**Kick-off: plasma and oxy-fuel cutting gantry**

Steel fabricators and job shops ask us for a mid-priced machine that cuts shapes from full sheets. Many still mark out and cut by hand, in the smoke. We will build a rail-mounted CNC gantry over a downdraft table, with its own fume filter, at 30 machines a year.

**Work**
- Sheet: 2,000 x 3,000 mm. Either torch must cross the full width.
- The table carries a full sheet 100 mm thick, laid on by crane.
- Traverse 200 mm/s both ways; torch lift 40 mm/s; 5 kg at each torch.
- Contours within 1 mm over 1 m.
- Air drawn down at 0.5 m/s under the working torch, then filtered.

**Site**
- Floor 8.0 x 4.2 m, headroom 3.5 m, flat concrete that can be drilled.
- Sheet rests no higher than 750 mm.
- It is set up with a 2 t fork-lift truck.
- Sparks, slag and conductive dust all round.

**Connections**
- 230 V, 16 A for the machine, which may draw 1.5 kW; 400 V, 16 A for the filter.
- The customer's plasma source, up to 130 A, with a torch barrel of 35 mm. The flame torch has a 32 mm barrel.
- Two oxygen lines and one fuel line, on quick couplings to EN 561. The flame torch has hose threads to EN 560: G1/4 for oxygen, left-hand G3/8 for fuel.
- Compressed air at 6 bar.

**Safety and upkeep**
- An emergency stop within reach on both long sides. It must also stop gas, arc and blower.
- No cutting without extraction.
- Slag comes out by crane, without taking the table apart.

We are a welding and sheet-metal shop with a small machine shop. Our mill cannot take a length of track rail, and we have no rolled I-sections.

## Design

## What the sheet and the crane ask for

A full sheet 100 mm thick weighs 2 x 3 x 0.1 x 7,850 = 4,710 kg, or 46 kN. That load belongs to the table alone. The gantry carries only itself and its torches: I estimate 420 kg moving, of which I allow 50 kg for what travels along the beam, with its hoses and full torch loads. Its hard cases are acceleration, a run into the end stops, and dirt.

Table and runways therefore stand separately on the floor, so a sheet dropped on the table does not jolt the rails. The parts also lift separately. The table is the heaviest, at an estimated 1.7 t with slats and bins.

## A portal, driven on both sides

A cantilever arm would leave one side open for loading. With 50 kg at 2.4 m and a 150 kg arm centred at 1.2 m, it puts 2.9 kNm on a rail head 50 mm wide. That needs a second rail and a counterweight, so I choose a portal on a 2,600 mm gauge.

The beam is a 160 x 160 x 8 mm tube, I = 18.1 million mm⁴. Under the 50 kg carriage at midspan it sags 490 x 2,600³ / (48 x 210,000 x 18.1 million) = 0.05 mm. Its width also seats the guide and the rack side by side.

One drive would be cheaper. With the carriage at the far end, about 170 kg must follow there. At 1 m/s² that is 170 N, which bends the beam sideways by 170 x 2,600³ / (3 x 210,000 x 18.1 million) = 0.26 mm. The far wheels' drag comes on top, and any play in the main truck's guiding, 920 mm long, grows by 2,600 / 920 = 2.8 at the far end. That takes too much of a 1 mm allowance, so both sides are driven. Each homes on its own switch, which squares the beam.

## Rails that we cannot machine

The runways are I-sections welded from flats, levelled on jack screws and bonded to the floor with anchor studs. The rails are bought machined, in lengths of 2,000 and 3,000 mm, with a pad close on each side of the joint. Each rack is 780 teeth of module 2, 4,901 mm in one piece, so no rack joint falls on the rail joint.

Four hardened 42CrMo4 wheels of 110 mm run on pairs of 6204 bearings. Four cam followers grip the main rail's head, two of them on eccentric bushes. The far leg has none, so it floats across errors of gauge. Felt wipers behind brass scrapers keep grit off the wheels' path.

Along the rail, the console's middle stands at the main truck's front wheel, so its weight does not tip the truck that way. Sideways it stands 185 mm out, and the beam holds the truck upright: 60 x 9.81 x 0.185 = 109 Nm takes 109 / 2.6 = 42 N off the far wheels.

## One drive, used three times

A 200 W servo at 3,000 rpm gives 0.64 Nm. Through 30:1 and a pinion of 20 mm pitch radius that is about 860 N at 90 % efficiency, and 209 mm/s. Reaching 200 mm/s in 0.2 s takes 420 kg x 1 m/s² = 420 N. Through the gearing each rotor, 0.35 kg and 16 mm in radius, adds up to 0.5 x 0.35 x (16 x 30 / 20)² = 100 kg, so two take 200 N more. The two X drives are limited to 900 N together, which leaves 280 N for wipers, chain and rolling drag. The Y axis takes the same unit, limited to 450 N.

Each gear motor hangs on a swing plate whose pivot lies on the rack's pitch line, so the driving force does not swing it. A spring presses the pinion in with about 280 N. The teeth push back with 250 x tan 20° = 91 N at rated force. The motor unscrews from above and lifts out with its pinion.

At the end stops the bridge brings 0.5 x 420 x 0.2² = 8 J, the rotors bring 0.5 x 200 x 0.2² = 4 J, and the drives add 900 N x 15 mm = 14 J. The two rubber blocks that meet them should take about 30 J at half their length.

## Carriage and lifters

The torches hang 217 mm in front of the guide rail. A single rail would take that as twist, so two followers also grip a ground bar on the beam's lower front edge. The seats of rail and bar are ground in one set-up.

Each lifter has a Tr12x3 screw: 800 rpm x 3 mm = 40 mm/s. Its 30 W motor gives 0.36 Nm, or about 225 N at 30 % efficiency. Torch and slide, about 9 kg, need 88 N. The screw's lead angle is 5.2°. Dry friction holds it, but with a well-oiled nut the margin is thin, and a torch could sink onto a hand. Each lifter motor therefore has a brake that closes without current. With no friction at all, 88 N would ask 88 x 3 / 2π = 42 Nmm of it, and it holds at least 100.

The raised tips stand 230 mm above the slats, which leaves 130 mm over the thickest sheet. The plasma torch has a magnetic breakaway holder.

## A table that breathes in six zones

Drawing 0.5 m/s through the whole table, 3.1 x 2.1 m, takes 3.3 m³/s. In a 250 mm duct that is 67 m/s. One zone of six needs 0.55 m³/s, or 11 m/s. Each zone has a port of 430 x 188 mm, shut by a plate inside the duct, away from the slag. If the fan pulls 3 kPa, the plate feels 240 N; its actuator gives 450 N.

The slats are 5 x 145 mm and span 976 mm between combs. With 60 of them, each carries 770 N: 770 x 976 / 8 / 17,500 = 5 N/mm². They are cheap laser-cut strips that drop into notches. The combs, 95 mm high below the notches, carry 3.75 N/mm between bearers: 3.75 x 525² / 8 / 9,025 = 14 N/mm². Slag bins fill the gaps between the bearers and lift out under a spreader.

The filter stands behind the table, with the duct passing beneath it. Four cartridges hang on bayonet slots behind one door, and air pulses clean them. A baffle at the inlet makes the sparks drop.

## Made by cutting, folding and welding

At 30 a year no casting pattern pays. Frames are S235, laser-cut or sawn, welded and painted. The four plates that join beam and trucks are faced after welding, so that all four wheels bear. The beam is 2,820 mm long and the racks up to 4,901 mm, too long for our mill, so grinding its seats and its 2,400 mm guide bar, facing its feet and cutting the racks must go to outside shops, still to be found. Covers are sheet steel, mostly folded. The lifters' frames and sliders are aluminium, milled where bearings sit. Wheels, pins and bushes are turned. Servos, profile guides, chains, gas fittings, blower and controls are bought, apart from one interface board of our own.

## Supplies and stopping

A steel drag chain starts at mid travel, so it needs only half the stroke in length, plus its bend. It brings mains, plasma lead and gases to the main truck; a plastic chain feeds the carriage. The far side's cables run inside beam and leg.

Stop buttons on console and leg open one safety relay. It drops two contactors in series, the valves, the arc start, the lifters, the dampers and the blower. The controller cuts only while the blower's run contact and the airflow switch in the duct are both closed.

## Building and servicing

Runways come first, then rails, table and filter. The trucks go onto the rails, and the beam turns on its dowels until it is square before the bolts hold it. Carriage, lifters, console and hoses follow. Grates and bins lift out by crane; cartridges come out through the door.

## Check against the brief

- **Sheet length:** met. 3,760 mm between switches, at least 107 mm past each end of the sheet.
- **Sheet width:** to be tested. Both torches share 2,016 mm between the switches' centres, and the sheet must be laid to a mark. With each switch 8 mm farther from the carriage's middle they would share exactly 2,000 mm, and a switch that trips early would cost width. As they sit, 7 mm remain before the buffer, and braking 50 kg and the rotor's 100 kg from 200 mm/s with 450 N takes 0.5 x 150 x 0.2² / 450 = 6.7 mm. The switch's delay comes on top, so the controller must slow the carriage before it gets there; that is not worked out yet.
- **100 mm sheet:** met. Slats fill all 60 places, since four empty ones at a corner would let thin sheet hang over about 420 mm.
- **Speeds and 5 kg:** met by calculation, 209 and 40 mm/s.
- **1 mm over 1 m:** to be tested.
- **Downdraft of 0.5 m/s and filtering:** to be tested. A damper takes 90 / 15 = 6 s to open, so how the next zone opens ahead of a moving torch must be settled first.
- **Floor:** met, about 7.0 x 3.8 m with plugs, and 7.4 m long with the filter door swung back.
- **Headroom and loading height:** met, 3,090 and 660 mm.
- **2 t fork-lift:** to be tested. The truck must reach over a runway, so the table's middle hangs about 1.3 m ahead of it, where 1.7 t is too much. Without slats, grates and bins it is about 0.8 t. Nothing else on it would take a sling, so four lugs are welded on over its outer partitions, where the slats later cover them. The truck's load chart must allow 0.8 t at that reach. The whole installation is about 3.8 t.
- **Power:** met. Three servos and the 24 V supply are rated at 840 W together. The 4 kW blower has its own 400 V plug.
- **Torches and gas connections:** met. The holders take barrels of 35 and 32 mm, the plasma torch is rated at 130 A, two oxygen couplings and one for fuel follow EN 561, and the flame torch has G1/4 and left-hand G3/8 threads.
- **Compressed air:** met, the filter's pulse header is made for 6 bar.
- **Emergency stops:** not met. There is one on each long side, but both travel with the gantry, so from the other end of the table they are a few metres away. A pull-wire stop switch along each long side must join their circuit. Where its posts stand, clear of drag chain, console and the way to the table, is to be worked out, and so is its cable's way into the console, whose grommet is full. The stop circuit is to be proved on each machine.
- **Extraction interlock:** met by calculation. The run contact closes even with all dampers shut, so an airflow switch in the duct stands in series with it, set to open under 6 m/s. One open zone gives 11 m/s. With all shut, 3 kPa drives air at 70 m/s through what gaps remain: 0.5 mm round six plates passes 6 x 1.24 m x 0.5 mm x 70 m/s x 0.6 = 0.16 m³/s, or 3 m/s in the duct.
- **Slag removal:** met in the layout.
- **Sparks and dust:** to be tested.
- **Middle price:** not costed.

One tight place sets where the console stands. With its middle 50 mm outside the main rail, the plasma lifter's hood would pass 15 mm behind it at the near end of the carriage's travel, and the torch holder would stop about 11 mm from its lower edge. That can crush a hand or an arm, for which 120 mm is the least gap. The console therefore stands 185 mm outside the rail, and 130 mm stay free. Seat and post remain over the truck: some 60 kg, 175 mm beside the post's middle, put 60 x 9.81 x 0.175 = 103 Nm on it, or about 1 N/mm².

## Stops out of reach

The model that follows does not have the pull-wire stops yet. They hold up its release.

design.py (build123d, millimetres) builds the pieces and their assembly, and ends with product, the parts list, where each made piece names the folder of its shop programs. Its other words: bodies: what moves as one, the first standing still; joins: how the copies of a body hold; joints: a tree, each at 0 in the pose drawn; stops: copies that meet at the end of a range; loops: pins that close a linkage; couples: gears, screws, belts and cables; springs: their two ends; cables: drawn only; order: each copy with the way it comes from, and how far; show: about six seconds of the product at work; stands: false if it is held, hung or bolted down; mounted: what a wall, door or bench holds; carries: the load of its use; yearly: how many are made in a year; spec: the ratings, loads, sizes and flows of such a product; drives: what moves each axis; tools: tool points with their payload. Part 1 of 6:

FILE: design.py
"""Rail-mounted CNC gantry for plasma and oxy-fuel cutting, over a downdraft table with its fume filter."""
import math

from build123d import *


# x runs along the rails to their front end at 0, y along the beam from the main rail, z up from the floor.
PITCH = {3: 0.5, 4: 0.7, 5: 0.8, 6: 1, 8: 1.25, 10: 1.5, 12: 1.75, 16: 2}  # ISO metric coarse
CLEAR = {3: 3.4, 4: 4.5, 5: 5.5, 6: 6.6, 8: 9, 10: 11, 12: 13.5}  # ISO 273 medium
SINK = {5: 9.5, 6: 11}  # counterbores for ISO 4762
CLINCH = {4: 5.4, 5: 6.4, 6: 8.7}  # holes for self-clinching nuts
THIN, SHEET, BRACKET_T, WALL, PLATE, FLANGE = 2, 3, 4, 6, 10, 15  # stock thicknesses


def grid(first, second):
    return [(a, b) for a in first for b in second]


def row(count, pitch, middle=0):
    return [middle + pitch * (k - (count - 1) / 2) for k in range(count)]


def about(middle, points):
    return [(middle[0] + a, middle[1] + b) for a, b in points]


# Runways
GAUGE, TRACK_L = 2600, 5000
GIRDER_W, GIRDER_Z, GIRDER_TOP, GIRDER_FLANGE, GIRDER_WEB = 200, 20, 300, 12, 8  # an I-section welded from flats
WEB_H = GIRDER_TOP - GIRDER_Z - 2 * GIRDER_FLANGE
STIFFENER_W, STIFFENERS, END_RIB_H = 66, row(6, 900, -2450), 15
FEET, FOOT_T = row(6, 900, -2350), 6
JACKS, ANCHORS = grid([-25], (-70, 70)), grid([25], (-70, 70))  # at each foot
ANCHOR_DRILL, ANCHOR_HOLE, ANCHOR_WASHER = 14.5, 24, (13.5, 44, 4)  # the foot plate is the studs' drill jig; the runway then shifts 6 each way to set the gauge; DIN 440
PADS, PAD_L, PAD_W, PAD_T = [-70, -1000, -1930, -2050, -2990, -3960, -4930], 90, 160, 25
CLIP_L, CLIP_W, CLIP_H, CLIP_Y, CLIP_HEEL, CLIP_RELIEF = 50, 40, 20, 65, 7, 1
RAIL_LENGTHS, RAIL_H, RAIL_FOOT, RAIL_LIP, RAIL_WEB, HEAD_W, HEAD_H = (2000, 3000), 145, 100, 11, 16, 50, 45
RAIL_Z = GIRDER_TOP + PAD_T
RAIL_TOP = RAIL_Z + RAIL_H
STOP_SCREWS, STOP_W, STOP_H = grid((-12, 12), [-20]), 90, 60  # from the rail's top
CAM_L, CAM_FROM_END, CAM_SCREWS = 170, 195, (-65, 65)

# Racks and drives. A drive's origin lies on its pinion's axis, under the deck that carries it; +y faces the rack.
MODULE, TEETH, PRESSURE_ANGLE, BACKLASH, RACK = 2, 20, 20, 0.12, 20
TOOTH_PITCH, PINION_R = math.pi * MODULE, MODULE * TEETH / 2
X_RACK_TEETH, Y_RACK_TEETH = 780, 358  # each rack in one length
RACK_BACK = RACK - MODULE  # from the pitch line
RACK_SCREW_PITCH, RAIL_SCREW_COUNTS, Y_RACK_SCREWS = 400, (5, 7), row(9, 270)
RACK_SCREW_HOLE = 7  # through the rails; ISO 273 coarse, for the long row
RACK_DROP, PINION_Z, PINION_W, HUB_D, HUB_TOP = 40, -38, 20, 26, -7
GEAR_RATIO, SERVO, SPIGOT_D, SHAFT_D, KEY, KEY_TOP = 30, 60, 50, 14, 5, 9.3  # 60 frame, DIN 6885 key
GEARBOX_SCREWS = [(35 * math.cos(math.radians(a)), 35 * math.sin(math.radians(a))) for a in (45, 135, 225, 315)]
GEARBOX_TOP, GEARBOX_FLANGE, SERVO_TOP, SERVO_PLUGS = 99, 12, 230, (175, 210)  # it is screwed on from above, and lifts out with its pinion
SWING_T, SWING_TOP, SWING_ANGLE, PIVOT, PIVOT_D, PIVOT_BUSH_D, PIVOT_SPIGOT, PIVOT_SEAT = 15, -1, 3.9, (-80, PINION_R), 16, 20, 12, 4
SWING_Z, BUSH_GRIP = SWING_TOP - SWING_T, 0.06  # the bronze bushes are pressed in
ROD_X, ROD_Z, ARM_Y, POST_Y, POST_SCREWS = 60, SWING_Z + SWING_T / 2, (-5, 12), (22, 36), grid((48, 72), [29])
SPRING_D, SPRING_WIRE, SPRING_COILS, SPRING_FREE, SPRING_L = 16, 2.5, 8, 48, 40  # 280 N at the pinion, three times what its rated force pushes back
DRIVE_WINDOW = (-36, 36, -48, 33)

# Trucks; z counts from the underside of their soles
SOLE_Z = RAIL_TOP + 6
X_RACK_Z = SOLE_Z - RACK_DROP + RACK / 2
PINION_Y = HEAD_W / 2 + RACK_BACK + PINION_R
WHEEL_D, WHEEL_W, WHEEL_BEARING, CHEEK_T, CHEEK_GAP = 110, 40, (20, 47, 14), 8, 44  # bearing 6204
AXLE_Z, AXLE_D, AXLE_THREAD, AXLE_THREAD_L = RAIL_TOP + WHEEL_D / 2 - SOLE_Z, 19.98, 16, 22
CHEEK_Y, BEARING_GRIP = CHEEK_GAP / 2 + CHEEK_T, 0.02  # outer rings sit in N7 seats
ROLLER_D, ROLLER_W, ROLLER_STUD, BUSH_D, BUSH_FLANGE, ECCENTRIC = 26, 12, 10, 18, 4, 1  # cam follower KR26
THICK_WASHER = 4  # DIN 7349, bridges the seats of the roller bushes
AXLE_FLATS, AXLE_HEAD_T, ECCENTRIC_FLATS = 24, 6, 22  # for spanners
ROLLER_Y = (HEAD_W + ROLLER_D) / 2
TRUCK_X, TRUCK_END, TRUCK_OUT, TRUCK_IN, NOSE_R = -3900, 500, -120, 100, 20
TRUCK_W, TRUCK_MID = TRUCK_IN - TRUCK_OUT, (TRUCK_IN + TRUCK_OUT) / 2
WHEEL_X, ROLLER_X, SWITCH_AT, DRIVE_X = 380, 460, (340, 42), 225
NOSE_X, NOSE_TOP, NOSE_SCREWS = 321, 239, grid([400], (5, 234))
COLUMN_X, COLUMN_TOP, NICHE_Z = 175, 605, 124
SERVICE_AT, SERVICE_W, SERVICE_H = (-73, 380), 340, 340
SERVICE_SCREWS = grid((-SERVICE_W / 2 + 12, SERVICE_W / 2 - 12), (-SERVICE_H / 2 + 12, SERVICE_H / 2 - 12))
HOSE_PORT = (-60, 120)  # where the supplies enter the column
GUARD_Z, GUARD_SCREWS = -101, grid((165, 295), [90])
POST_X, POST_D, POST_W, POST_WALL = 405, 100, 200, 4
WIPER_T, SCRAPER_T, SCRAPER_W, SPACER_D, SCRAPER_SCREWS = 5, 3, 90, 8, grid((-30, 30), [5])
WIPER_SPACERS = SCRAPER_SCREWS + [(0, PLATE / 2)]  # the middle one backs the buffer
BUFFER_D, BUFFER_L, BUFFER_STUD = 20, 15, 18  # on the beam
X_BUFFER_W, X_BUFFER_H, X_BUFFER_L, X_BUFFER_PLATE = 48, 20, 30, 76
SWITCH_D, SWITCH_L, SWITCH_GAP = 8, 45, 2  # inductive, M8 x 1; the gap is half of its range, and is set by its nut
FAR_X, FAR_END, FAR_WHEEL_X, FAR_DRIVE_X, FAR_TOP = -3870, 330, 240, -90, 124
FAR_LOBE, FAR_GUARD_SCREWS, FAR_IN, FAR_NOSE_H = (-205, 25, 120), grid((-160, -10), [5]), -55, 30
FAR_MID = TRUCK_X - FAR_X  # its sole is as long as the main one and level with it, so both sides switch and stop together
FAR_ENDS, FAR_SWITCHES = (FAR_MID - TRUCK_END, FAR_MID + TRUCK_END), grid((FAR_MID + SWITCH_AT[0], FAR_MID - SWITCH_AT[0]), [-SWITCH_AT[1]])
SHIELD_X, SHIELD_Z, SHIELD_GAP = 105, -56, 3  # closes each pinion in, from its axis; no finger passes the gap round the rack
LEG_L, LEG_W, LEG_WALL, LEG_AT, LEG_PORT_Z = 300, 100, 5, (-150, -24), 330
LEG_COVER_AT, LEG_COVER_L, LEG_COVER_H, LEG_SCREWS = (-175, 375), 110, 40, grid((-45, 45), [0])  # over the hole by which the cables are drawn in
STOP_BOX_AT = (-220, 480)  # the far side's stop button
CABLE_HOLE = 25
RUNWAY_EARTH, TABLE_EARTH, FILTER_EARTH = (-3620, -70), (0, 40), (150, 420)  # earth screws
EARTH_LUG, WORK_LUG, WORK_LEAD_AT = (6.4, 0.8, 11, 7, 9), (10.5, 2, 20, 14, 25), (300, 70)  # eye, thickness, and the barrel's place, width and length
LUG_T = EARTH_LUG[1]

# Beam; its origin is the lower front edge above the main rail
BEAM, BEAM_WALL, BEAM_R, BEAM_X, BEAM_Y = 160, 8, 12, -3860, (-120, 2700)
JOINT_T = FLANGE - 0.5  # the four plates that join beam and trucks are faced after welding, so all four wheels bear
BEAM_Z = SOLE_Z + COLUMN_TOP + 2 * JOINT_T
BEAM_MID = -BEAM / 2
MAIN_BOLTS, MAIN_DOWELS = grid((-108, 108), (-80, 80)), [(108, 0)]  # about each foot's middle
FAR_BOLTS, FAR_DOWELS = grid((-45, 45), (-72, 72)), [(0, -72)]  # one dowel a foot: the beam turns on them until it is square, then the bolts hold it
DOWEL_TIGHT, DOWEL_FREE = 9.98, 10.02  # for ISO 2338 pins of 10
GUIDE_Y, GUIDE_L = 1400, 2400  # middle and length of both guides
GUIDE_X, GUIDE_W, GUIDE_H, SEAT_W, GUIDE_SCREWS = -30, 20, 17.5, 30, row(40, 60)  # profile rail, size 20
BLOCK_W, BLOCK_L, BLOCK_H, BLOCK_SCREWS = 44, 77.5, 30, grid((-16, 16), (-18, 18))
BAR_T, BAR_H, BAR_Z, BAR_SCREWS = 12, 50, -20, grid(row(12, 210), [21])
BAR_SEAT_T, BAR_SEAT_H = 5, 25  # the seats of rail and bar are ground in one set-up, once the beam is welded and straightened
Y_PITCH_LINE, Y_STOP_X, Y_STOP_L, Y_STOP_W, Y_BUFFER_Z = -148, -90, 50, 30, 18
END_COVER_L, END_COVER_SCREWS = 100, grid([BEAM_Y[1] - 50], (45, 115))
TROUGH_Y, TROUGH_Z, TROUGH_ARMS = (150, 2720), 1235, (500, 1400, 2300)

# Torch carriage; its origin lies under the deck, above the beam's front face
CARRIAGE_Y, Y_RANGE = 455, (-125, 2005)  # 2116 between the limit switches, so that either torch crosses a plate of 2000
Y_MIDDLE = CARRIAGE_Y + sum(Y_RANGE) / 2
DECK_Z = BEAM_Z + BEAM + PLATE + BLOCK_H
DECK_X, DECK_Y, BLOCKS_Y = (-235, 45), (-125, 270), (-75, 75)
APRON_W, APRON_H, APRON_Z, APRON_SCREWS, Y_GUARD_SCREWS = 180, 355, -250, grid(row(4, 45), [PLATE / 2]), grid((-60, 60), [PLATE / 2])
TONGUE_Z, TONGUE_W = -232, 50
TONGUE_SCREWS = grid((-17, 17), [TONGUE_Z + PLATE / 2])
STRIKER, STRIKER_SCREWS, Y_SWITCHES = 30, grid((Y_STOP_X - 8, Y_STOP_X + 8), [0]), grid([Y_STOP_X], (-37, 37))
VALVES_AT, VALVE_SCREWS, BOX_AT, BOX_SCREWS = (12, 195), grid([0], (-62, 62)), (-95, 200), grid([0], (-58, 58))
MAST_Y, MAST_W, MAST_SCREWS, GLANDS = 210, 100, grid([-205], (-30, 30)), grid(row(3, 22), row(4, 24))
SENSOR_AT, SENSOR_SCREWS, SENSOR_GLANDS, DECK_EARTH = (-110, -98), grid((-44, 44), [0]), grid((-18, 18), [0]), (-170, 125)

# Lifters; the origin is the lower middle of the back face
LIFTERS_Y, LIFTER_W, LIFTER_H, LIFTER_BACK, Z_STROKE = (-50, 50), 70, 420, 8, 240
END_D, END_T, SCREW_X, END_BORE = 55, 15, 46, 19
Z_RAIL_W, Z_RAIL_H, Z_RAIL_L, Z_RAIL_SINK, Z_RAIL_SCREWS = 15, 12.5, 380, 5.3, row(7, 60)  # profile rail, size 15
Z_BLOCK_W, Z_BLOCK_L, Z_BLOCK_H, Z_BLOCK_SCREWS, Z_BLOCKS = 34, 57, 24, grid((-13, 13), (-13, 13)), (30, 100)  # preloaded, so the torch has no play
LEAD_D, LEAD, LEAD_BEARING, LEAD_TOP, LEAD_FLOAT, NUT_D, NUT_SCREWS = 12, 3, (8, 22, 7), LIFTER_H + 19, 0.4, 18, grid([0], (-13, 13))  # Tr12x3 in bearings 608
LEAD_BEARING_GRIP = 0.01  # M7 seats; both rings sit tight, so the bearings have C3 clearance
Z_BUFFER_D, Z_BUFFER_T, Z_BUFFER_L, Z_BUFFER_STUD = 8, 3, 10, 10  # a thin, hard pad on a bolt's head stops the slider short of the switch
SLIDER_W, SLIDER_H, SLIDER_FRONT = 60, 130, 67
SLIDER_Z = LIFTER_H - END_T - Z_BUFFER_L - SLIDER_H
END_SCREWS, LIFTER_SCREWS, HOOD_SCREW_X = (-16, 16), grid((-18, 18), (25, 325)), 36
Z_SWITCH, Z_BUFFER, MOTOR_POSTS = (4, 23), (4, -24), grid([-22], (-26, 26))  # about the lead screw
QUILL_W, QUILL_T, QUILL_Z, QUILL_EARTH_Z, HOLDER_Z, HOLDER_SCREWS = 40, 15, -55, -15, -40, (-10, 10)
QUILL_SCREWS = [at for z in Z_BLOCKS for at in about((0, z), Z_BLOCK_SCREWS)]  # through quill and slider into the blocks
MOTOR_POST_L, MOTOR_PLATE_T, MOTOR_SCREWS, COUPLING_Z, COUPLING_L, COUPLING_D = 45, 4, grid((-17.5, 17.5), [0]), LIFTER_H + 6, 32, 20
COUPLING_SCREWS = (7, 25)
HOOD_T, HOOD_D = 1.5, 90
TORCH_X, TIP_Z, FLAME_D, PLASMA_D, CLAMP_T, CLAMP_W, PINCH_X, CLAMP_NOSE, SLIT = 132, -170, 32, 35, 20, 45, 25, 9, 2
INLETS, INLET_Z, INLET_D, INLET_PITCH = (-23, 0, 23), 335, 13.16, 1.337  # G1/4 for oxygen
FUEL_D = 16.66  # G3/8 left-hand for fuel gas (EN 560), so that the hoses cannot be crossed

# Drag chains: width, height, and the links in the lower and the upper strand. Six links make the bend
X_CHAIN, X_CHAIN_FOOT, X_TRAY_L = (270, 80, 18, 5), (-2800, -267), 2350
Y_CHAIN, Y_CHAIN_FOOT = (170, 45, 3, 11), (-4195, 1415)
LINK, LINK_T, LINK_PIN, BEND_LINKS, CHAIN_FOOT_T, GRIP_GAP, GRIP_T = 100, 5, 12, 6, 7, 6, 8
LINK_TURN = 180 / BEND_LINKS
LINK_STOP = LINK_TURN + 3  # the chains are laid a little wider than their tightest bend
BEND_D = LINK / math.sin(math.radians(LINK_TURN / 2))
X_ARM_X, X_ARM_SCREWS = (-310, 10), grid((-280, -150), [55])
TRAY_ANCHORS = grid([X_TRAY_L - 50], (-70, 70))

# Console; its origin is the middle of the front's lower edge
CONSOLE_AT, CONSOLE_W, CONSOLE_H, CONSOLE_D, FRONT_LIP = (-3350, -185, 1045), 600, 620, 350, 28  # so far out that an arm has room beside the plasma lifter
CONSOLE_SCREWS, CONSOLE_PORT, GROMMET_T = grid((-320, -75), (90, 260)), (-255, 175, 70, 170), 5
SILL_H = 25  # the floor's folded front edge carries the side walls beyond the seat
FRONT_SCREWS, TRIM_W, TRIM_D = grid([-17], (60, 310, 560)), 25, 25
PANEL_AT, FRAME_W, FRAME_H, PANEL_W, PANEL_H = (-90, 346), 340, 500, 270, 416
FRAME_SCREWS = grid((-64, 64), (-228, 228)) + grid((-152, 152), (-138, 0, 138))
DISPLAY, DIAL, STOP_BUTTON, SELECTOR = (0, 153, 136, 46), (4, 42), (-88, -152), (-88, -84)
KEYS = [(*at, 19, 14) for at in grid(row(10, 23), [111])] + [(*at, 16, 16) for at in grid(row(4, 19, -73), row(4, 19, 42)) + grid(row(3, 27, 78), row(3, 27, 42))]
TOGGLES, CNC_SCREWS = grid(row(6, 31, 34), row(3, 44, -119)), grid((-122, 122), (-25, 192))
BUTTONS, KEY_SWITCH, DEVICE_D, DEVICE_HOLE = grid(row(3, 48, 197), [123]), (-112, 47), 22, 22.5  # IEC 60947-5-1 panel devices
GAS_H, GAS_PLATE_W, GAS_PLATE_H, GAS_Y, GAS_HOOD_D = 175, 514, 160, 22, 130
GAS_SCREWS, GAUGES, GAUGE_D = grid((-245, 245), (-50, 50)), grid(row(3, 149), [32]), 63
REGULATORS, FASCIA_SCREWS, GAS_HOOD_SCREWS = [(y + side, -47) for y, _ in GAUGES for side in (-33, 33)], grid([-17], (-270, 270)), grid([-145], (-200, 240))
# Inside the console; places on the chassis are (y, z)
CHASSIS_X, CHASSIS_Z, CHASSIS_SCREWS = -325, (110, 590), grid((-268, 268), (140, 560))
AMPLIFIERS, AMPLIFIER_SCREWS = grid(row(3, 62, -160), [485]), (-78, 78)
BOARD_AT, BOARD_W, BOARD_H, BOARD_T, STANDOFF, STANDOFF_D = (105, 490), 180, 110, 1.6, 12, 4.2
BOARD_HOLES = grid(row(3, 85), (-50, 50))
BOARD_PLUGS = {"supply": (-66, -46), "carriage": (42, -46), "limits": (42, 46), "CNC": (-42, 46), "start": (-45, -46), "table": (17, 46), "filter": (66, 46)}
DIN_Z, DIN_L, DIN_SCREWS = 270, 460, (-220, 220)
DIN_UNITS = {"Terminals": (-170, 72, 55, 48), "Breaker": (-110, 36, 85, 72), "Mains filter": (-62, 50, 95, 65), "Contactor": (-9, 45, 80, 90),
             "Safety relay": (82, 23, 100, 115), "Power supply": (135, 63, 125, 115)}  # y, width, height, depth
FAN_AT, VENT_AT, VENT_D, VENT_T, MAT_T = (-170, -185), (-150, 520), 112, 12, 6  # air comes in through the floor and leaves by the back, through mats, on the side away from the torches
FAN_SCREWS, MAIN_SWITCH, EARTH_AT, SECOND_CONTACTOR = grid((-52.5, 52.5), (-52.5, 52.5)), (-120, 480), (-205, 160), 50
FLOOR_EARTH, FRONT_EARTH = (-190, 175), (PANEL_AT[0], 116)

# Table; its origin is on the floor under its middle
TABLE_AT, TABLE_L, TABLE_W, RIM_W, RIM_H, RIM_R, RIM_TOP = (-2000, 1360), 3190, 2140, 50, 40, 5, 510
BODY_W, BODY_H, ZONE = 2090, RIM_TOP - RIM_H, 525
INNER_W, ZONES, PARTITIONS = BODY_W - 2 * WALL, row(6, ZONE), row(5, ZONE)
BODY_END = 3 * ZONE + WALL / 2
BEARER_W, BEARER_TOP = 60, 430
GRATE_L, GRATE_W, COMB_TOP, GRATE_END_TOP = 1028, 982, 600, 550
SLAT_PITCH, SLAT_T, SLAT_L, SLAT_H, SLAT_TOP = 103, 5, 1040, 145, 660
SLAT_Y, COMBS_Y, SLAT_NOTCH = SLAT_L / 2 + 3, row(2, GRATE_W - WALL), 10  # each slat is notched over both combs
GRATES = grid(row(3, 10 * SLAT_PITCH), (-SLAT_Y, SLAT_Y))
DUCT_Y, DUCT_RIDGE, DUCT_EAVE, DUCT_TOP, DUCT_LIP, OUTLET_D, OUTLET_AT = -840, -1000, -805, 418, 20, 250, (-905, 200)  # its roof falls at 45 degrees and overhangs the bins
DUCT_WAY = [(-1025, 15, 10), (-855, 15, 10), (-855, 245, 10), (-1005, 395, 10), (-1025, 395, 10)]  # through partitions and outlet wall
OUTLET_BOX, OUTLET_SCREWS = (-1040, -770, 8, 402, 120), grid([-757], (60, 350)) + grid((-970, -850), [415])
PORT_W, PORT_H, DAMPER_LAP, DAMPER_Z, DAMPER_STROKE, DAMPER_SCREWS = 430, 188, 10, 124, 90, grid((-13, 13), [0])  # 0.08 m2 a zone
ACTUATOR_SCREWS, ACTUATOR_D, ACTUATOR_TUBE, ACTUATOR_ROD, ACTUATOR_PISTON = (-55, 55), 75, (40, 95), 20, 24
BIN_L, BIN_W, END_BIN_W, BIN_H, BIN_Y, BIN_LOW, BIN_TAPER = 1820, 455, 420, 220, 95, 80, 300  # as wide as the gaps between the bearers
BIN_WEBS, BIN_WEB_T, BIN_EYE_Z, BIN_EYE_D = (-450, 450), 8, 245, 50
SIDE_COVER_L, SIDE_COVER_D, SIDE_COVER_Z, SIDE_SCREW_Z, SIDE_SLOT_L = 1510, 85, (70, 440, 466), 395, 50
RIM_LUG_X, RIM_LUG = 1030, (70, 20, 20)
LIFTING_LUG, LIFTING_LUG_Y = (80, 70), 700  # width and height; they end under the slats
HATCH_AT, HATCH_W, HATCH_H, HATCH_D = (455, 345), 870, 230, 25
WORK_AT, WORK_L, WORK_W, WORK_T, OFFCUT_AT, OFFCUT_L, OFFCUT_W = (-2070, 1035), 2120, 1070, 8, (-2000, 335), 2990, 80

# Fume filter
FILTER_AT, FILTER_D, FILTER_W, FILTER_Z, FILTER_TOP, FILTER_LIP = (-5950, 1120), 1100, 1360, 1100, 2800, 50
FILTER_LEG, FILTER_LEGS = 100, grid((-492, 492), (-622, 622))
BULGE_W, BULGE_R, BULGE_ANGLE, BULGE_Z, BULGE_Y = 1060, 1150, 25, (2200, 2690), 30
TUBE_SHEET_Z, FAN_DECK_Z, CARTRIDGES, CARTRIDGE_D, CARTRIDGE_L = 2200, 2500, grid((-230, 230), (-60, 400)), 325, 800
CARTRIDGE_SCREWS, CARTRIDGE_TURN, BLOWER_AT, BLOWER_SCREWS = grid((-176, 176), [0]), 10, (50, 110), grid((-210, 210), (-210, 210))
STACK_AT, STACK = (130, -510), (620, 300, 130)
INLET_AT, INLET_SCREWS, BAFFLE_Y, BAFFLE_Z = (-400, 2000), grid((-100, 100), (-100, 100)), -250, 1250  # the air comes in behind the baffle, and drops its sparks as it turns under it
HOPPER, HOPPER_RUN, HOPPER_Z, DUST_BIN, DUST_BIN_RIM = (1060, 1120), 400, 470, (340, 400, 440), 20
TANK_AT, TANK_D, TANK_L, TANK_SCREWS, BLOW_PIPES, BLOW_PIPE_D = (170, 2380), 160, 700, grid((-95, 95), (-110, 110)), (-230, 230), 27  # a blow pipe over each row of cartridges
STARTER_AT, STARTER, STARTER_SCREWS, STARTER_GLANDS = (-200, 1350), (300, 400, 150), grid((-120, 120), (-215, 215)), (-50, 50)
FILTER_DOOR, FILTER_DOOR_Z, DOOR_LAP, DOOR_GAP, GASKET_T, GASKET_W = 920, 1755, 30, 4, 6, 15  # the latches squeeze the gasket by a third
DOOR_HINGE_AT, DOOR_HINGES, DOOR_SWING, LATCHES, LATCH_SCREWS, HANDLE_X = (-470, 12), (-300, 300), 192, grid([480], (-300, 300)), grid([0], (-25, 25)), 400

FACING = {"+Z": (0, 0, 0), "-Z": (180, 0, 0), "+X": (0, 90, 0), "-X": (0, -90, 0), "+Y": (-90, 0, 0), "-Y": (90, 0, 0)}


# Features that the pieces share
def on(side, level, points=((0, 0),)):
    """Places on the face that looks toward side, each with its z out of that face."""
    return [Location({"X": (level, a, b), "Y": (a, level, b), "Z": (a, b, level)}[side[1]], FACING[side]) for a, b in points]


def block(x0, x1, y0, y1, z0, z1, mode=Mode.ADD):
    with Locations(((x0 + x1) / 2, (y0 + y1) / 2, (z0 + z1) / 2)):
        Box(abs(x1 - x0), abs(y1 - y0), abs(z1 - z0), mode=mode)


def bosses(places, d, height):
    with Locations(*places):
        Cylinder(d / 2, height, align=(Align.CENTER, Align.CENTER, Align.MIN))


def holes(places, d, depth=None):
    with Locations(*places):
        Hole(d / 2, depth)


def tapped(places, d, depth):
    """Blind threads, drilled three pitches deeper."""
    core, floor = (d - PITCH[d]) / 2, depth + 3 * PITCH[d]
    tool = Solid.revolve(section([(0, 0), (d / 2, 0), (d / 2, -depth), (core, -depth), (core, -floor), (0, -floor - 0.6 * core)]).face(), 360, Axis.Z)
    with Locations(*places):
        add(tool, mode=Mode.SUBTRACT)


def countersunk(places, d):
    with Locations(*places):
        CounterSinkHole(CLEAR[d] / 2, 1.12 * d, counter_sink_angle=90)


def outline(points, plane=Plane.XY):
    """A closed sketch through corners (u, v) or (u, v, radius)."""
    if sum(a[0] * b[1] - b[0] * a[1] for a, b in zip(points, points[1:] + points[:1])) < 0:
        points = points[::-1]
    with BuildSketch(plane) as sketch:
        Polygon(*[p[:2] for p in points], align=None)
        for u, v, radius in (p for p in points if len(p) > 2 and p[2]):
            fillet(sketch.vertices().sort_by_distance((u, v, 0))[0], radius)
    return sketch.sketch


def panel(u0, u1, v0, v1, radius=0, plane=Plane.XY):
    return outline([(u0, v0, radius), (u1, v0, radius), (u1, v1, radius), (u0, v1, radius)], plane)


def window(u, v, width, height, radius, plane=Plane.XY, reach=20):
    extrude(panel(u - width / 2, u + width / 2, v - height / 2, v + height / 2, radius, plane), reach, both=True, mode=Mode.SUBTRACT)


def section(profile):
    """Half the section (radius, z) of a round piece."""
    return outline(profile, Plane.XZ)


def folded(path, t, radius, plane=Plane.XY):
    """The section of a bent sheet that lies to the left of path."""
    ways = [(Vector(b) - Vector(a)).normalized() for a, b in zip(path, path[1:])]
    near, far = [], []
    for point, a, b in zip(path, ways[:1] + ways, ways + ways[-1:]):
        turn, shift = a.cross(b).Z, Vector(-a.Y - b.Y, a.X + b.X) * t / (1 + a.dot(b))
        bent = abs(turn) > 1e-9
        near.append((*point, bent * (radius + t * (turn > 0))))
        far.append((point[0] + shift.X, point[1] + shift.Y, bent * (radius + t * (turn < 0))))
    return outline(near + far[::-1], plane)


def channel(width, height, t, radius, plane=Plane.XY):
    """A U that stands on v = 0, by its outer sizes."""
    return folded([(-width / 2, height), (-width / 2, 0), (width / 2, 0), (width / 2, height)], t, radius, plane)


def tray(length, width, height, t):
    """A sheet on z = 0 with four flanges folded up, open at the corners."""
    extrude(channel(length, height, t, t, Plane.XZ), width / 2 - 2 * t, both=True)
    extrude(channel(width, height, t, t, Plane.YZ), length / 2 - 2 * t, both=True)


def hollow(width, height, wall, radius, plane=Plane.XY):
    with BuildSketch(plane) as sketch:
        RectangleRounded(width, height, radius)
        RectangleRounded(width - 2 * wall, height - 2 * wall, radius - wall, mode=Mode.SUBTRACT)
    return sketch.sketch


def sleeve(bore, outside, length, edge=0.3):
    """The profile of a bush with broken edges."""
    r, big = bore / 2, outside / 2
    return [(r + edge, 0), (big - edge, 0), (big, edge), (big, length - edge), (big - edge, length), (r + edge, length), (r, length - edge), (r, edge)]


def turned(profile):
    with BuildPart() as part:
        revolve(section(profile), Axis.Z)
    return part.part


def flat(length, width, t, radius=0):
    """A plain plate or flat bar on z = 0."""
    with BuildPart() as part:
        extrude(panel(-length / 2, length / 2, -width / 2, width / 2, radius), t)
    return part.part


# Standard parts
def socket(part, across, depth):
    with BuildSketch(Plane.XY.offset(part.part.bounding_box().max.Z)) as key:
        RegularPolygon(across / 2, 6, major_radius=False)
    extrude(key.sketch, -depth, mode=Mode.SUBTRACT)


def hexagon(across, height, z=0):
    with BuildSketch(Plane.XY.offset(z)) as sketch:
        RegularPolygon(across / 2, 6, major_radius=False)
    extrude(sketch.sketch, height)


def make_screw(kind, d, length):
    shank = [(0, -length), (0.4 * d, -length), (d / 2, 0.1 * d - length)]
    cap = {3: 5.5, 4: 7, 5: 8.5, 6: 10, 8: 13, 10: 16, 12: 18}[d] / 2
    button = {4: 7.6, 5: 9.5, 6: 10.5}.get(d, 1.75 * d) / 2
    head = {"ISO4762": [(d / 2, 0), (cap, 0), (cap, 0.9 * d), (cap - 0.1 * d, d), (0, d)],
            "ISO7380": [(d / 2, 0), (button, 0), (button, 0.08 * d), (0.75 * button, 0.35 * d), (0.4 * d, 0.55 * d), (0, 0.55 * d)],
            "ISO10642": [(d / 2, -0.62 * d), (1.12 * d, 0), (0, 0)]}.get(kind, [(d / 2, 0), (0, 0)])
    with BuildPart() as part:
        revolve(section(shank + head), Axis.Z)
        if kind == "ISO4017":
            hexagon(2 * cap, {8: 5.3, 10: 6.4, 12: 7.5}[d])
        elif kind != "ROD":
            socket(part, {"ISO4762": 0.8, "ISO4026": 0.5}.get(kind, 0.6) * d, 0.4 * d)
    return part.part


def make_nut(d, across, height):
    with BuildPart() as part:
        hexagon(across, height)
        Hole(d / 2)
    return part.part


def make_lock_nut(d, across, height, collar):
    with BuildPart() as part:
        hexagon(across, height)
        revolve(section([(0, height), (0.47 * across, height), (0.4 * across, collar), (0, collar)]), Axis.Z)
        Hole(d / 2)
    return part.part


def make_clinch_nut(d):
    r, (body, height) = CLINCH[d] / 2, {4: (7.9, 2), 5: (8.7, 2), 6: (11, 4)}[d]
    return turned([(d / 2, -0.9), (r, -0.9), (r, 0), (body / 2, 0), (body / 2, height), (d / 2, height)])


def make_earth_stud():
    return turned([(0, 0), (3, 0), (3, 11.4), (2.4, 12), (0, 12)])


def make_ring(bore, outside, height):
    return turned([(bore / 2, 0), (outside / 2, 0), (outside / 2, height), (bore / 2, height)])


def make_inner_ring(bore, outside, width):
    return make_ring(bore, bore + 0.32 * (outside - bore), width)


def make_outer_ring(bore, outside, width):
    r, big, edge = (bore + 0.32 * (outside - bore) + 0.1) / 2, outside / 2, 1 if outside > 30 else 0.3
    return turned([(r, 0), (big - edge, 0), (big, edge), (big, width - edge), (big - edge, width), (r, width)])


def make_dowel():
    return turned([(0, 0), (4, 0), (5, 1), (5, 23), (4, 24), (0, 24)])


# Runways, rails and racks
def make_bottom_flange():
    with BuildPart() as part:
        block(-TRACK_L, 0, -GIRDER_W / 2, GIRDER_W / 2, 0, GIRDER_FLANGE)
        for x in FEET:
            holes(on("+Z", GIRDER_FLANGE, about((x, 0), JACKS)), 12)
            holes(on("+Z", GIRDER_FLANGE, about((x, 0), ANCHORS)), ANCHOR_HOLE)
        holes(on("+Z", GIRDER_FLANGE, [RUNWAY_EARTH]), 6)
    return part.part


def make_top_flange():
    return flat(TRACK_L, GIRDER_W, GIRDER_FLANGE)


def make_web():
    return flat(TRACK_L, GIRDER_WEB, WEB_H)


def make_stiffener():
    with BuildPart() as part:  # clipped to clear the web's seams
        extrude(outline([(0, 10), (10, 0), (STIFFENER_W, 0), (STIFFENER_W, WEB_H), (10, WEB_H), (0, WEB_H - 10)], Plane.YZ), GIRDER_WEB / 2, both=True)
    return part.part


def make_runway_end():
    return flat(GIRDER_TOP - GIRDER_Z, GIRDER_W, GIRDER_WEB, 2)


def make_end_rib():
    return flat(GIRDER_TOP - GIRDER_Z, GIRDER_WEB, END_RIB_H)


def make_foot_plate():
    with BuildPart() as part:
        extrude(panel(-50, 50, -GIRDER_W / 2, GIRDER_W / 2, 5), FOOT_T)
        holes(on("+Z", FOOT_T, ANCHORS), ANCHOR_DRILL)
    return part.part


ANCHOR_L = GIRDER_Z + GIRDER_FLANGE + 24


def make_anchor():
    return turned([(0, 0), (6, 0), (6, ANCHOR_L - 1), (5, ANCHOR_L), (0, ANCHOR_L)])  # the length in the floor is left off


def make_rail_pad():
    with BuildPart() as part:
        block(-PAD_L / 2, PAD_L / 2, -PAD_W / 2, PAD_W / 2, 0, PAD_T)
        holes(on("+Z", PAD_T, grid([0], (-CLIP_Y, CLIP_Y))), 10)
    return part.part


def make_rail_clip():
    with BuildPart() as part:
        block(-CLIP_L / 2, CLIP_L / 2, PAD_W / 2 - CLIP_W, PAD_W / 2, 0, CLIP_H)
        block(-CLIP_L, CLIP_L, 0, RAIL_FOOT / 2 + 1, 0, RAIL_LIP, Mode.SUBTRACT)
        block(-CLIP_L, CLIP_L, 0, PAD_W / 2 - CLIP_HEEL, 0, CLIP_RELIEF, Mode.SUBTRACT)  # it bridges from its heel to the rail's foot
        holes(on("+Z", CLIP_H, [(0, CLIP_Y)]), CLEAR[10])
    return part.part


def rail_threads(length):
    """Places of the stops' and the cams' screws."""
    ends = [at for side, x in (("+X", length / 2), ("-X", -length / 2)) for at in on(side, x, about((0, RAIL_H), STOP_SCREWS))]
    return ends, on("+Y", HEAD_W / 2, [(way * (length / 2 - CAM_FROM_END) + x, X_RACK_Z - RAIL_Z) for way in (1, -1) for x in CAM_SCREWS])


def make_rail(k):
    """Bought machined and drilled, since no mill here is long enough."""
    half = [(RAIL_FOOT / 2, 0), (RAIL_FOOT / 2, RAIL_LIP), (RAIL_FOOT / 2 - 12, RAIL_LIP), (RAIL_WEB / 2, 28, 20), (RAIL_WEB / 2, RAIL_H - HEAD_H - 9, 12),
            (HEAD_W / 2, RAIL_H - HEAD_H), (HEAD_W / 2, RAIL_H, 1)]
    ends, cams = rail_threads(RAIL_LENGTHS[k])
    with BuildPart() as part:
        extrude(outline(half + [(-y, *rest) for y, *rest in half[::-1]], Plane.YZ), RAIL_LENGTHS[k] / 2, both=True)
        with Locations(*on("+Y", HEAD_W / 2, grid(row(RAIL_SCREW_COUNTS[k], RACK_SCREW_PITCH), [X_RACK_Z - RAIL_Z]))):
            CounterBoreHole(RACK_SCREW_HOLE / 2, SINK[6] / 2, 8, HEAD_W)
        holes(ends, 8, 20)
        holes(cams, 6, 15)
    return part.part


RAILS_X = (-RAIL_LENGTHS[0] / 2, -RAIL_LENGTHS[0] - RAIL_LENGTHS[1] / 2)
X_RACK_SCREWS = [x for middle, count in zip(RAILS_X, RAIL_SCREW_COUNTS) for x in row(count, RACK_SCREW_PITCH, middle)]


def rack_outline(teeth):
    """Teeth toward -y, the pitch line on y = 0."""
    slope, root, end = math.tan(math.radians(PRESSURE_ANGLE)), 1.25 * MODULE, teeth * TOOTH_PITCH / 2
    tip, floor = TOOTH_PITCH / 4 + MODULE * slope, TOOTH_PITCH / 4 - root * slope
    gaps = [p for x in row(teeth, TOOTH_PITCH) for p in ((x - tip, -MODULE), (x - floor, root), (x + floor, root), (x + tip, -MODULE))]
    return Face(Wire.make_polygon([(x, y, -RACK / 2) for x, y in [(-end, -MODULE), *gaps, (end, -MODULE), (end, RACK_BACK), (-end, RACK_BACK)]]))


def make_x_rack():
    with BuildPart() as part:
        extrude(rack_outline(X_RACK_TEETH), RACK, dir=(0, 0, 1), clean=False)
        tapped(on("+Y", RACK_BACK, [(x + TRACK_L / 2, 0) for x in X_RACK_SCREWS]), 6, 9.5)
    return part.part


def make_y_rack():
    with BuildPart() as part:
        extrude(rack_outline(Y_RACK_TEETH), RACK, dir=(0, 0, 1), clean=False)
        countersunk(on("+Z", RACK / 2, grid(Y_RACK_SCREWS, [RACK / 2])), 5)
    return part.part


def make_rail_stop():
    with BuildPart() as part:
        extrude(panel(-STOP_W / 2, STOP_W / 2, -38, STOP_H - 38, 4, Plane.YZ), PLATE)
        holes(on("+X", PLATE, STOP_SCREWS), CLEAR[8])
    return part.part


def make_switch_cam():
    with BuildPart() as part:
        block(-CAM_L / 2, CAM_L / 2, 0, 25, -RACK / 2, RACK / 2)
        holes(on("+Y", 25, grid(CAM_SCREWS, [0])), CLEAR[6])
    return part.part


# Wheels, rollers and wipers
WHEEL_CORNER = 0.6  # left in the seats' corners, for the quench


def wheel_profile(stock=0):
    """With stock: as turned, before the tread and the seats are ground."""
    r, seat, half, shoulder = WHEEL_D / 2 + stock, (WHEEL_BEARING[1] - BEARING_GRIP) / 2 - stock, WHEEL_W / 2, WHEEL_W / 2 - WHEEL_BEARING[2]
    side = [(20.5, shoulder), (seat - WHEEL_CORNER, shoulder), (seat, shoulder + WHEEL_CORNER), (seat, half - 0.8 - stock), (seat + stock + 0.8, half), (r - stock - 1.5, half), (r, half - 1.5 - stock)]
    return side + [(u, -z) for u, z in side[::-1]]


def make_wheel():
    return turned(wheel_profile())


AXLE_PROFILE = [(0, AXLE_HEAD_T), (14, AXLE_HEAD_T), (15, AXLE_HEAD_T - 1), (15, 0), (AXLE_D / 2, 0), (AXLE_D / 2, 2 - 2 * CHEEK_Y), (AXLE_D / 2 - 1, 1 - 2 * CHEEK_Y), (AXLE_THREAD / 2, 1 - 2 * CHEEK_Y),
                (AXLE_THREAD / 2, -82.5), (AXLE_THREAD / 2 - 1.5, -84), (0, -84)]
BEARING_SPACER = sleeve(20.2, 27, WHEEL_W - 2 * WHEEL_BEARING[2])
WHEEL_SHIM = sleeve(20.2, 27, (CHEEK_GAP - WHEEL_W) / 2, 0.2)  # faced to suit the welded cheeks
ROLLER_BUSH = [(0, -BUSH_FLANGE), (11.5, -BUSH_FLANGE), (12, 0.5 - BUSH_FLANGE), (12, 0), (BUSH_D / 2 - 0.015, 0), (BUSH_D / 2 - 0.015, PLATE - 1), (BUSH_D / 2 - 0.5, PLATE - 0.5), (0, PLATE - 0.5)]
ECCENTRIC_BUSH = [(0, 0.5), (BUSH_D / 2 - 0.5, 0.5), (BUSH_D / 2 - 0.015, 1), (BUSH_D / 2 - 0.015, PLATE), (12.5, PLATE), (12.5, PLATE + BUSH_FLANGE - 0.5), (12, PLATE + BUSH_FLANGE), (0, PLATE + BUSH_FLANGE)]


def spanner_flats(count, across, z, height):
    with Locations((0, 0, z + height / 2)):
        with PolarLocations(across, count):
            Box(across, 2 * across, height, mode=Mode.SUBTRACT)


def make_axle():
    with BuildPart() as part:
        revolve(section(AXLE_PROFILE), Axis.Z)
        spanner_flats(2, AXLE_FLATS, 0, AXLE_HEAD_T)
    return part.part


def make_bearing_spacer():
    return turned(BEARING_SPACER)


def make_wheel_shim():
    return turned(WHEEL_SHIM)


def make_roller_bush():
    with BuildPart() as part:
        revolve(section(ROLLER_BUSH), Axis.Z)
        Hole(ROLLER_STUD / 2)
    return part.part


def make_eccentric_bush():
    with BuildPart() as part:  # its hexagon lies under the nut, so it is set with the roller on
        revolve(section(ECCENTRIC_BUSH), Axis.Z)
        spanner_flats(6, ECCENTRIC_FLATS, PLATE, BUSH_FLANGE)
        holes(on("+Z", PLATE + BUSH_FLANGE, [(ECCENTRIC, 0)]), ROLLER_STUD)
    return part.part


def make_roller_stud():
    with BuildPart() as part:
        revolve(section([(0, -ROLLER_W - 1.2), (8.5, -ROLLER_W - 1.2), (8.5, -ROLLER_W - 0.65), (6.5, -ROLLER_W - 0.65), (6.5, -0.55), (8.5, -0.55), (8.5, 0),
                         (ROLLER_STUD / 2 - 0.01, 0), (ROLLER_STUD / 2 - 0.01, 11), (ROLLER_STUD / 2, 11), (ROLLER_STUD / 2, 23), (0, 23)]), Axis.Z)
        socket(part, 4, 4)
    return part.part


def make_roller():
    return turned(sleeve(13.05, ROLLER_D, ROLLER_W))


def wiper_outline(above, beside):
    top, side = RAIL_TOP - SOLE_Z + above, HEAD_W / 2 + beside
    return outline([(-SCRAPER_W / 2, -17, 2), (-side, -17), (-side, top), (side, top), (side, -17), (SCRAPER_W / 2, -17, 2), (SCRAPER_W / 2, 16, 2), (-SCRAPER_W / 2, 16, 2)], Plane.YZ)


def wiper(t, gaps, d, places):
    with BuildPart() as part:
        extrude(wiper_outline(*gaps), t)
        holes(on("+X", t, places), d)
    return part.part


def make_wiper_felt():
    return wiper(WIPER_T, (-0.5, -0.5), SPACER_D, WIPER_SPACERS)  # it presses on the rail


def make_wiper_spacer():
    return make_ring(5.3, SPACER_D, WIPER_T)


def make_scraper():
    return wiper(SCRAPER_T, (0.8, 2), CLEAR[5], SCRAPER_SCREWS)  # brass, so that it cannot score the rail; the sides allow for errors of gauge


def make_buffer():
    return turned([(0, -BUFFER_STUD), (3, -BUFFER_STUD), (3, 0), (BUFFER_D / 2, 0), (BUFFER_D / 2, BUFFER_L, 2), (0, BUFFER_L)])


def make_x_buffer_plate():
    with BuildPart() as part:
        extrude(panel(-X_BUFFER_PLATE / 2, X_BUFFER_PLATE / 2, (PLATE - X_BUFFER_H) / 2, (PLATE + X_BUFFER_H) / 2, 2, Plane.YZ), SHEET)
        holes(on("+X", SHEET, SCRAPER_SCREWS), CLEAR[5])
    return part.part


def make_x_buffer():
    with BuildPart() as part:
        extrude(panel(-X_BUFFER_W / 2, X_BUFFER_W / 2, (PLATE - X_BUFFER_H) / 2, (PLATE + X_BUFFER_H) / 2, 3, Plane.YZ.offset(SHEET)), X_BUFFER_L)
    return part.part


def make_limit_switch():
    return turned([(0, 0), (SWITCH_D / 2, 0), (SWITCH_D / 2, SWITCH_L - 5), (3, SWITCH_L - 5), (3, SWITCH_L), (0, SWITCH_L)])


# The drive that both rails and the beam share
def make_gearbox():
    with BuildPart() as part:
        extrude(panel(-SERVO / 2, SERVO / 2, -SERVO / 2, SERVO / 2, 4, Plane.XY.offset(SWING_TOP)), GEARBOX_FLANGE)
        bosses(on("+Z", SWING_TOP), SERVO - 1, GEARBOX_TOP - 20)
        extrude(panel(-SERVO / 2, SERVO / 2, -SERVO / 2, SERVO / 2, 4, Plane.XY.offset(GEARBOX_TOP)), -30)
        bosses(on("-Z", SWING_TOP), SPIGOT_D - 0.02, 5)
        revolve(section([(0, -7), (8.53, -7), (8.53, 25), (23, 25), (23, 62), (6.03, 62), (6.03, GEARBOX_TOP), (0, GEARBOX_TOP)]), Axis.Z, mode=Mode.SUBTRACT)
        holes(on("-Z", SWING_TOP, GEARBOX_SCREWS), CLEAR[5], GEARBOX_FLANGE)
    return part.part


def make_gearbox_output():
    with BuildPart() as part:  # shaft, key and planet carrier
        revolve(section([(0, PINION_Z), (SHAFT_D / 2 - 0.5, PINION_Z), (SHAFT_D / 2 - 0.01, PINION_Z + 0.5), (SHAFT_D / 2 - 0.01, HUB_TOP), (8.5, HUB_TOP), (8.5, 25.05), (22, 25.05), (22, 61.95),
                         (7, 61.95), (7, 40), (0, 40)]), Axis.Z)
        block(0, KEY_TOP - 0.3, 0.01 - KEY / 2, KEY / 2 - 0.01, PINION_Z + 2, HUB_TOP - 4)
    return part.part


def make_servo():
    with BuildPart() as part:
        extrude(panel(-SERVO / 2, SERVO / 2, -SERVO / 2, SERVO / 2, 4, Plane.XY.offset(GEARBOX_TOP)), 8)
        extrude(panel(-SERVO / 2, SERVO / 2, -SERVO / 2, SERVO / 2, 20, Plane.XY.offset(GEARBOX_TOP)), SERVO_TOP - GEARBOX_TOP - 32)
        revolve(section([(0, SERVO_TOP - 32), (27, SERVO_TOP - 32), (27, SERVO_TOP, 4), (0, SERVO_TOP)]), Axis.Z)  # encoder
        bosses(on("+Z", GEARBOX_TOP + 8, GEARBOX_SCREWS), 6, 4)
        bosses(on("-Y", -20, grid([0], SERVO_PLUGS)), 18, 25)  # keyed power and encoder plugs
        revolve(section([(0, GEARBOX_TOP), (6.03, GEARBOX_TOP), (6.03, 120), (16.5, 120), (16.5, 185), (4.03, 185), (4.03, 215), (0, 215)]), Axis.Z, mode=Mode.SUBTRACT)
    return part.part


def make_servo_rotor():
    return turned([(0, 41), (6, 41), (6, 120.05), (16, 120.05), (16, 184.95), (4, 184.95), (4, 214), (0, 214)])


def pinion_profile(stock=0):
    r, tip, top = SHAFT_D / 2 - stock, PINION_R + MODULE, PINION_Z + PINION_W
    return [(r + 0.5, PINION_Z), (tip, PINION_Z), (tip, top), (HUB_D / 2, top), (HUB_D / 2, HUB_TOP - 0.5), (HUB_D / 2 - 0.5, HUB_TOP), (r + 0.5, HUB_TOP), (r, HUB_TOP - 0.5), (r, PINION_Z + 0.5)]


def make_pinion():
    base, root, tip = PINION_R * math.cos(math.radians(PRESSURE_ANGLE)), PINION_R - 1.25 * MODULE, PINION_R + MODULE
    involute = lambda r: math.sqrt(max((r / base) ** 2 - 1, 0)) - math.acos(min(base / r, 1))
    gap = lambda r: (TOOTH_PITCH + 2 * BACKLASH) / 4 / PINION_R - involute(PINION_R) + involute(r)
    flank = [(r * math.cos(gap(r)), r * math.sin(gap(r))) for r in row(6, (tip + 0.2 - base) / 5, (tip + 0.2 + base) / 2)]
    foot = (root * math.cos(gap(base)), root * math.sin(gap(base)))
    with BuildSketch() as space:
        with BuildLine():
            Spline(*flank)
            Polyline((root, 0), foot, flank[0])
            Polyline(flank[-1], (tip + 1, flank[-1][1]), (tip + 1, 0))
            mirror(about=Plane.XZ)
        make_face()
    with BuildPart() as part:
        revolve(section(pinion_profile()), Axis.Z)
        with BuildSketch(Plane.XY.offset(PINION_Z)):
            with PolarLocations(0, TEETH, 180 / TEETH):
                add(space.sketch)
        extrude(amount=PINION_W, dir=(0, 0, 1), mode=Mode.SUBTRACT)
        block(0, KEY_TOP, -KEY / 2, KEY / 2, PINION_Z, HUB_TOP, Mode.SUBTRACT)
        holes(PINION_SCREW, 5, HUB_D / 2 - 4)
    return part.part


PINION_SCREW = on("+Y", HUB_D / 2, [(0, HUB_TOP - 5.5)])
SWING_OUTLINE = [(PIVOT[0] - 16, 35, 15), (PIVOT[0] - 16, 5, 10), (-35, -35, 10), (35, -35, 5), (35, ARM_Y[0], 7), (ROD_X + 12, ARM_Y[0], 2), (ROD_X + 12, ARM_Y[1], 2), (35, ARM_Y[1], 7), (35, 35, 5)]


def make_swing_plate():
    with BuildPart() as part:
        extrude(outline(SWING_OUTLINE, Plane.XY.offset(SWING_Z)), SWING_T)
        Hole(SPIGOT_D / 2)
        holes(on("+Z", SWING_TOP, [PIVOT]), PIVOT_BUSH_D)
        holes(on("+Z", SWING_TOP, GEARBOX_SCREWS), 5)
        holes(on("-Y", ARM_Y[0], [(ROD_X, ROD_Z)]), 12, 20)
    return part.part


BUSH_END = SWING_Z - 0.5  # the bush stands proud of the plate, so that the end play lies between turned faces
PIVOT_BUSH = [(PIVOT_D / 2 + 0.3, BUSH_END), (PIVOT_BUSH_D / 2 - 0.4, BUSH_END), ((PIVOT_BUSH_D + BUSH_GRIP) / 2, BUSH_END + 1), ((PIVOT_BUSH_D + BUSH_GRIP) / 2, SWING_TOP), (13, SWING_TOP),
              (13, -0.05), (PIVOT_D / 2 + 0.3, -0.05), (PIVOT_D / 2, -0.35), (PIVOT_D / 2, BUSH_END + 0.3)]
PIVOT_PIN = [(4, BUSH_END - 2.1), (11.5, BUSH_END - 2.1), (12, BUSH_END - 1.6), (12, BUSH_END - 0.1), (PIVOT_D / 2 - 0.045, BUSH_END - 0.1), (PIVOT_D / 2 - 0.045, -0.3), (PIVOT_D / 2 - 0.3, 0), (4, 0)]
PIVOT_SLEEVE = [(4.25, 0.5 - PIVOT_SEAT), (PIVOT_SPIGOT / 2 - 0.4, 0.5 - PIVOT_SEAT), (PIVOT_SPIGOT / 2 - 0.015, 1 - PIVOT_SEAT), (PIVOT_SPIGOT / 2 - 0.015, PLATE), (10.5, PLATE),
                (10.5, PLATE + THICK_WASHER - 0.5), (10, PLATE + THICK_WASHER), (4.25, PLATE + THICK_WASHER)]


def make_pivot_bush():
    return turned(PIVOT_BUSH)


def make_pivot_pin():
    with BuildPart() as part:  # it ends under the deck, so it slides out sideways with the swing plate
        revolve(section(PIVOT_PIN), Axis.Z)
        holes(on("+Z", 0), PIVOT_SPIGOT, PIVOT_SEAT)
    return part.part


def make_pivot_sleeve():
    return turned(PIVOT_SLEEVE)  # locates the pin from above


def make_spring_post():
    with BuildPart() as part:
        block(ROD_X - 20, ROD_X + 20, *POST_Y, SWING_Z, 0)
        countersunk(on("-Z", SWING_Z, POST_SCREWS), 5)
        holes(on("-Y", POST_Y[0], [(ROD_X, ROD_Z)]), 8)
    return part.part


def make_mesh_spring():
    return make_ring(SPRING_D - 2 * SPRING_WIRE, SPRING_D, SPRING_L)  # the room that its coils take

def drive_seat(at):
    """The window and the holes that a deck needs for a drive."""
    x0, x1, y0, y1 = DRIVE_WINDOW
    extrude(panel(x0, x1, y0, y1, 5, Plane(at)), PLATE, mode=Mode.SUBTRACT)
    holes([at * p for p in on("+Z", PLATE, [PIVOT])], PIVOT_SPIGOT)
    holes([at * p for p in on("+Z", PLATE, POST_SCREWS)], 5)


MAIN_DRIVE, FAR_DRIVE, Y_DRIVE = Pos(DRIVE_X, -PINION_Y), Pos(FAR_DRIVE_X, PINION_Y) * Rot(0, 0, 180), Pos(Y_PITCH_LINE - PINION_R, 0) * Rot(0, 0, -90)


# Main carriage
def wheel_slots(x):
    for way in (1, -1):
        window(way * x, 0, WHEEL_D + 6, CHEEK_GAP, 0)


def make_main_sole():
    with BuildPart() as part:
        extrude(panel(-TRUCK_END, TRUCK_END, TRUCK_OUT, TRUCK_IN, NOSE_R), PLATE)
        wheel_slots(WHEEL_X)
        drive_seat(MAIN_DRIVE)
        holes(on("+Z", PLATE, [at for way in (1, -1) for at in ((way * ROLLER_X, -ROLLER_Y), (way * ROLLER_X - ECCENTRIC, ROLLER_Y))]), BUSH_D)
        holes(on("+Z", PLATE, grid((SWITCH_AT[0], -SWITCH_AT[0]), [SWITCH_AT[1]])), SWITCH_D)
        for side, way in (("+X", 1), ("-X", -1)):
            tapped(on(side, way * TRUCK_END, SCRAPER_SCREWS), 5, 10)
        for side, y in (("-Y", TRUCK_OUT), ("+Y", TRUCK_IN)):
            tapped(on(side, y, grid((NOSE_SCREWS[0][0], -NOSE_SCREWS[0][0]), [PLATE / 2])), 5, 10)
    return part.part


def make_wheel_cheek():
    with BuildPart() as part:
        extrude(outline([(NOSE_X - WHEEL_X, PLATE), (62, PLATE), (62, 60), (15, 110, 20), (NOSE_X - WHEEL_X, 110)], Plane.XZ), CHEEK_T / 2, both=True)
        holes(on("+Y", 0, [(0, AXLE_Z)]), WHEEL_BEARING[0])
    return part.part


def column_side(outer):
    with BuildPart() as part:
        extrude(outline([(-NOSE_X, PLATE), (NOSE_X, PLATE), (NOSE_X, NICHE_Z), (COLUMN_X, NICHE_Z, 10), (COLUMN_X, COLUMN_TOP), (-NOSE_X, COLUMN_TOP)], Plane.XZ), WALL / 2, both=True)
        window(*SERVICE_AT, SERVICE_W - 50, SERVICE_H - 50, 20, Plane.XZ)
        holes(on("+Y", 0, about(SERVICE_AT, SERVICE_SCREWS)), 5)
        if outer:
            window(*HOSE_PORT, 150, 70, 20, Plane.XZ)
            holes(on("+Y", 0, GUARD_SCREWS), 5)
            holes(on("+Y", 0, X_ARM_SCREWS), 6)
    return part.part


def make_outer_side():
    return column_side(True)


def make_inner_side():
    return column_side(False)


def cross_wall(top, port):
    with BuildPart() as part:
        extrude(panel(WALL - TRUCK_W / 2, TRUCK_W / 2 - WALL, PLATE, top, 0, Plane.YZ), WALL)
        window(0, *port, 15, Plane.YZ)
    return part.part


def make_column_front():
    return cross_wall(COLUMN_TOP, (450, 170, 110))


def make_column_back():
    return cross_wall(COLUMN_TOP, (160, 130, 50))


def make_nose_wall():
    return cross_wall(NOSE_TOP, (160, 130, 50))


def make_nose_deck():
    with BuildPart() as part:
        extrude(outline([(NOSE_X, -TRUCK_W / 2), (TRUCK_END, -TRUCK_W / 2, NOSE_R), (TRUCK_END, TRUCK_W / 2, NOSE_R), (NOSE_X, TRUCK_W / 2)], Plane.XY.offset(NOSE_TOP)), -PLATE)
        tapped(on("+Y", TRUCK_W / 2, NOSE_SCREWS[1:]) + on("-Y", -TRUCK_W / 2, NOSE_SCREWS[1:]), 5, 10)
    return part.part


MAIN_FOOT = (BEAM_X + BEAM_MID - TRUCK_X, TRUCK_MID)
SEAT_TOP = CONSOLE_AT[2] - SOLE_Z
CONSOLE_ON_TRUCK = (CONSOLE_AT[0] - TRUCK_X, CONSOLE_AT[1])


def make_column_head(t=JOINT_T):
    with BuildPart() as part:
        extrude(panel(-NOSE_X, COLUMN_X, TRUCK_OUT, TRUCK_IN, 2), t)
        holes(on("+Z", t, about(MAIN_FOOT, MAIN_BOLTS)), 12)
        holes(on("+Z", t, about(MAIN_FOOT, MAIN_DOWELS)), DOWEL_TIGHT)
        holes(on("+Z", t, [MAIN_FOOT]), 40)
        window(-250, TRUCK_MID, 110, 150, 20)  # leads to the beam's chain
        window(130, TRUCK_MID, 50, 110, 20)  # hoses to the gas panel
    return part.part


def make_console_post():
    with BuildPart() as part:
        extrude(hollow(POST_D, POST_W, POST_WALL, 2 * POST_WALL), SEAT_TOP - PLATE - NOSE_TOP)
        holes(on("-X", -POST_D / 2, [(0, 30)]), 6, 10)  # vent
    return part.part


def make_console_seat():
    with BuildPart() as part:
        extrude(panel(COLUMN_X, TRUCK_END - 10, TRUCK_OUT, TRUCK_IN, 2), -PLATE)
        window(*about(CONSOLE_ON_TRUCK, [CONSOLE_PORT[:2]])[0], *CONSOLE_PORT[2:], 10)
        holes(on("+Z", 0, about(CONSOLE_ON_TRUCK, CONSOLE_SCREWS)), 8)
        holes(on("+Z", 0, about(CONSOLE_ON_TRUCK, [FLOOR_EARTH])), 6)
    return part.part


def make_nose_cover():
    y, x = TRUCK_W / 2 + THIN, TRUCK_END + THIN
    with BuildPart() as part:
        extrude(folded([(NOSE_X, -y), (x, -y), (x, y), (NOSE_X, y)], THIN, NOSE_R), NOSE_TOP)
        window(0, 0, SCRAPER_W + 30, 38, 3, Plane.YZ.offset(x))
        holes(on("+Y", 0, NOSE_SCREWS), CLEAR[5])
    return part.part
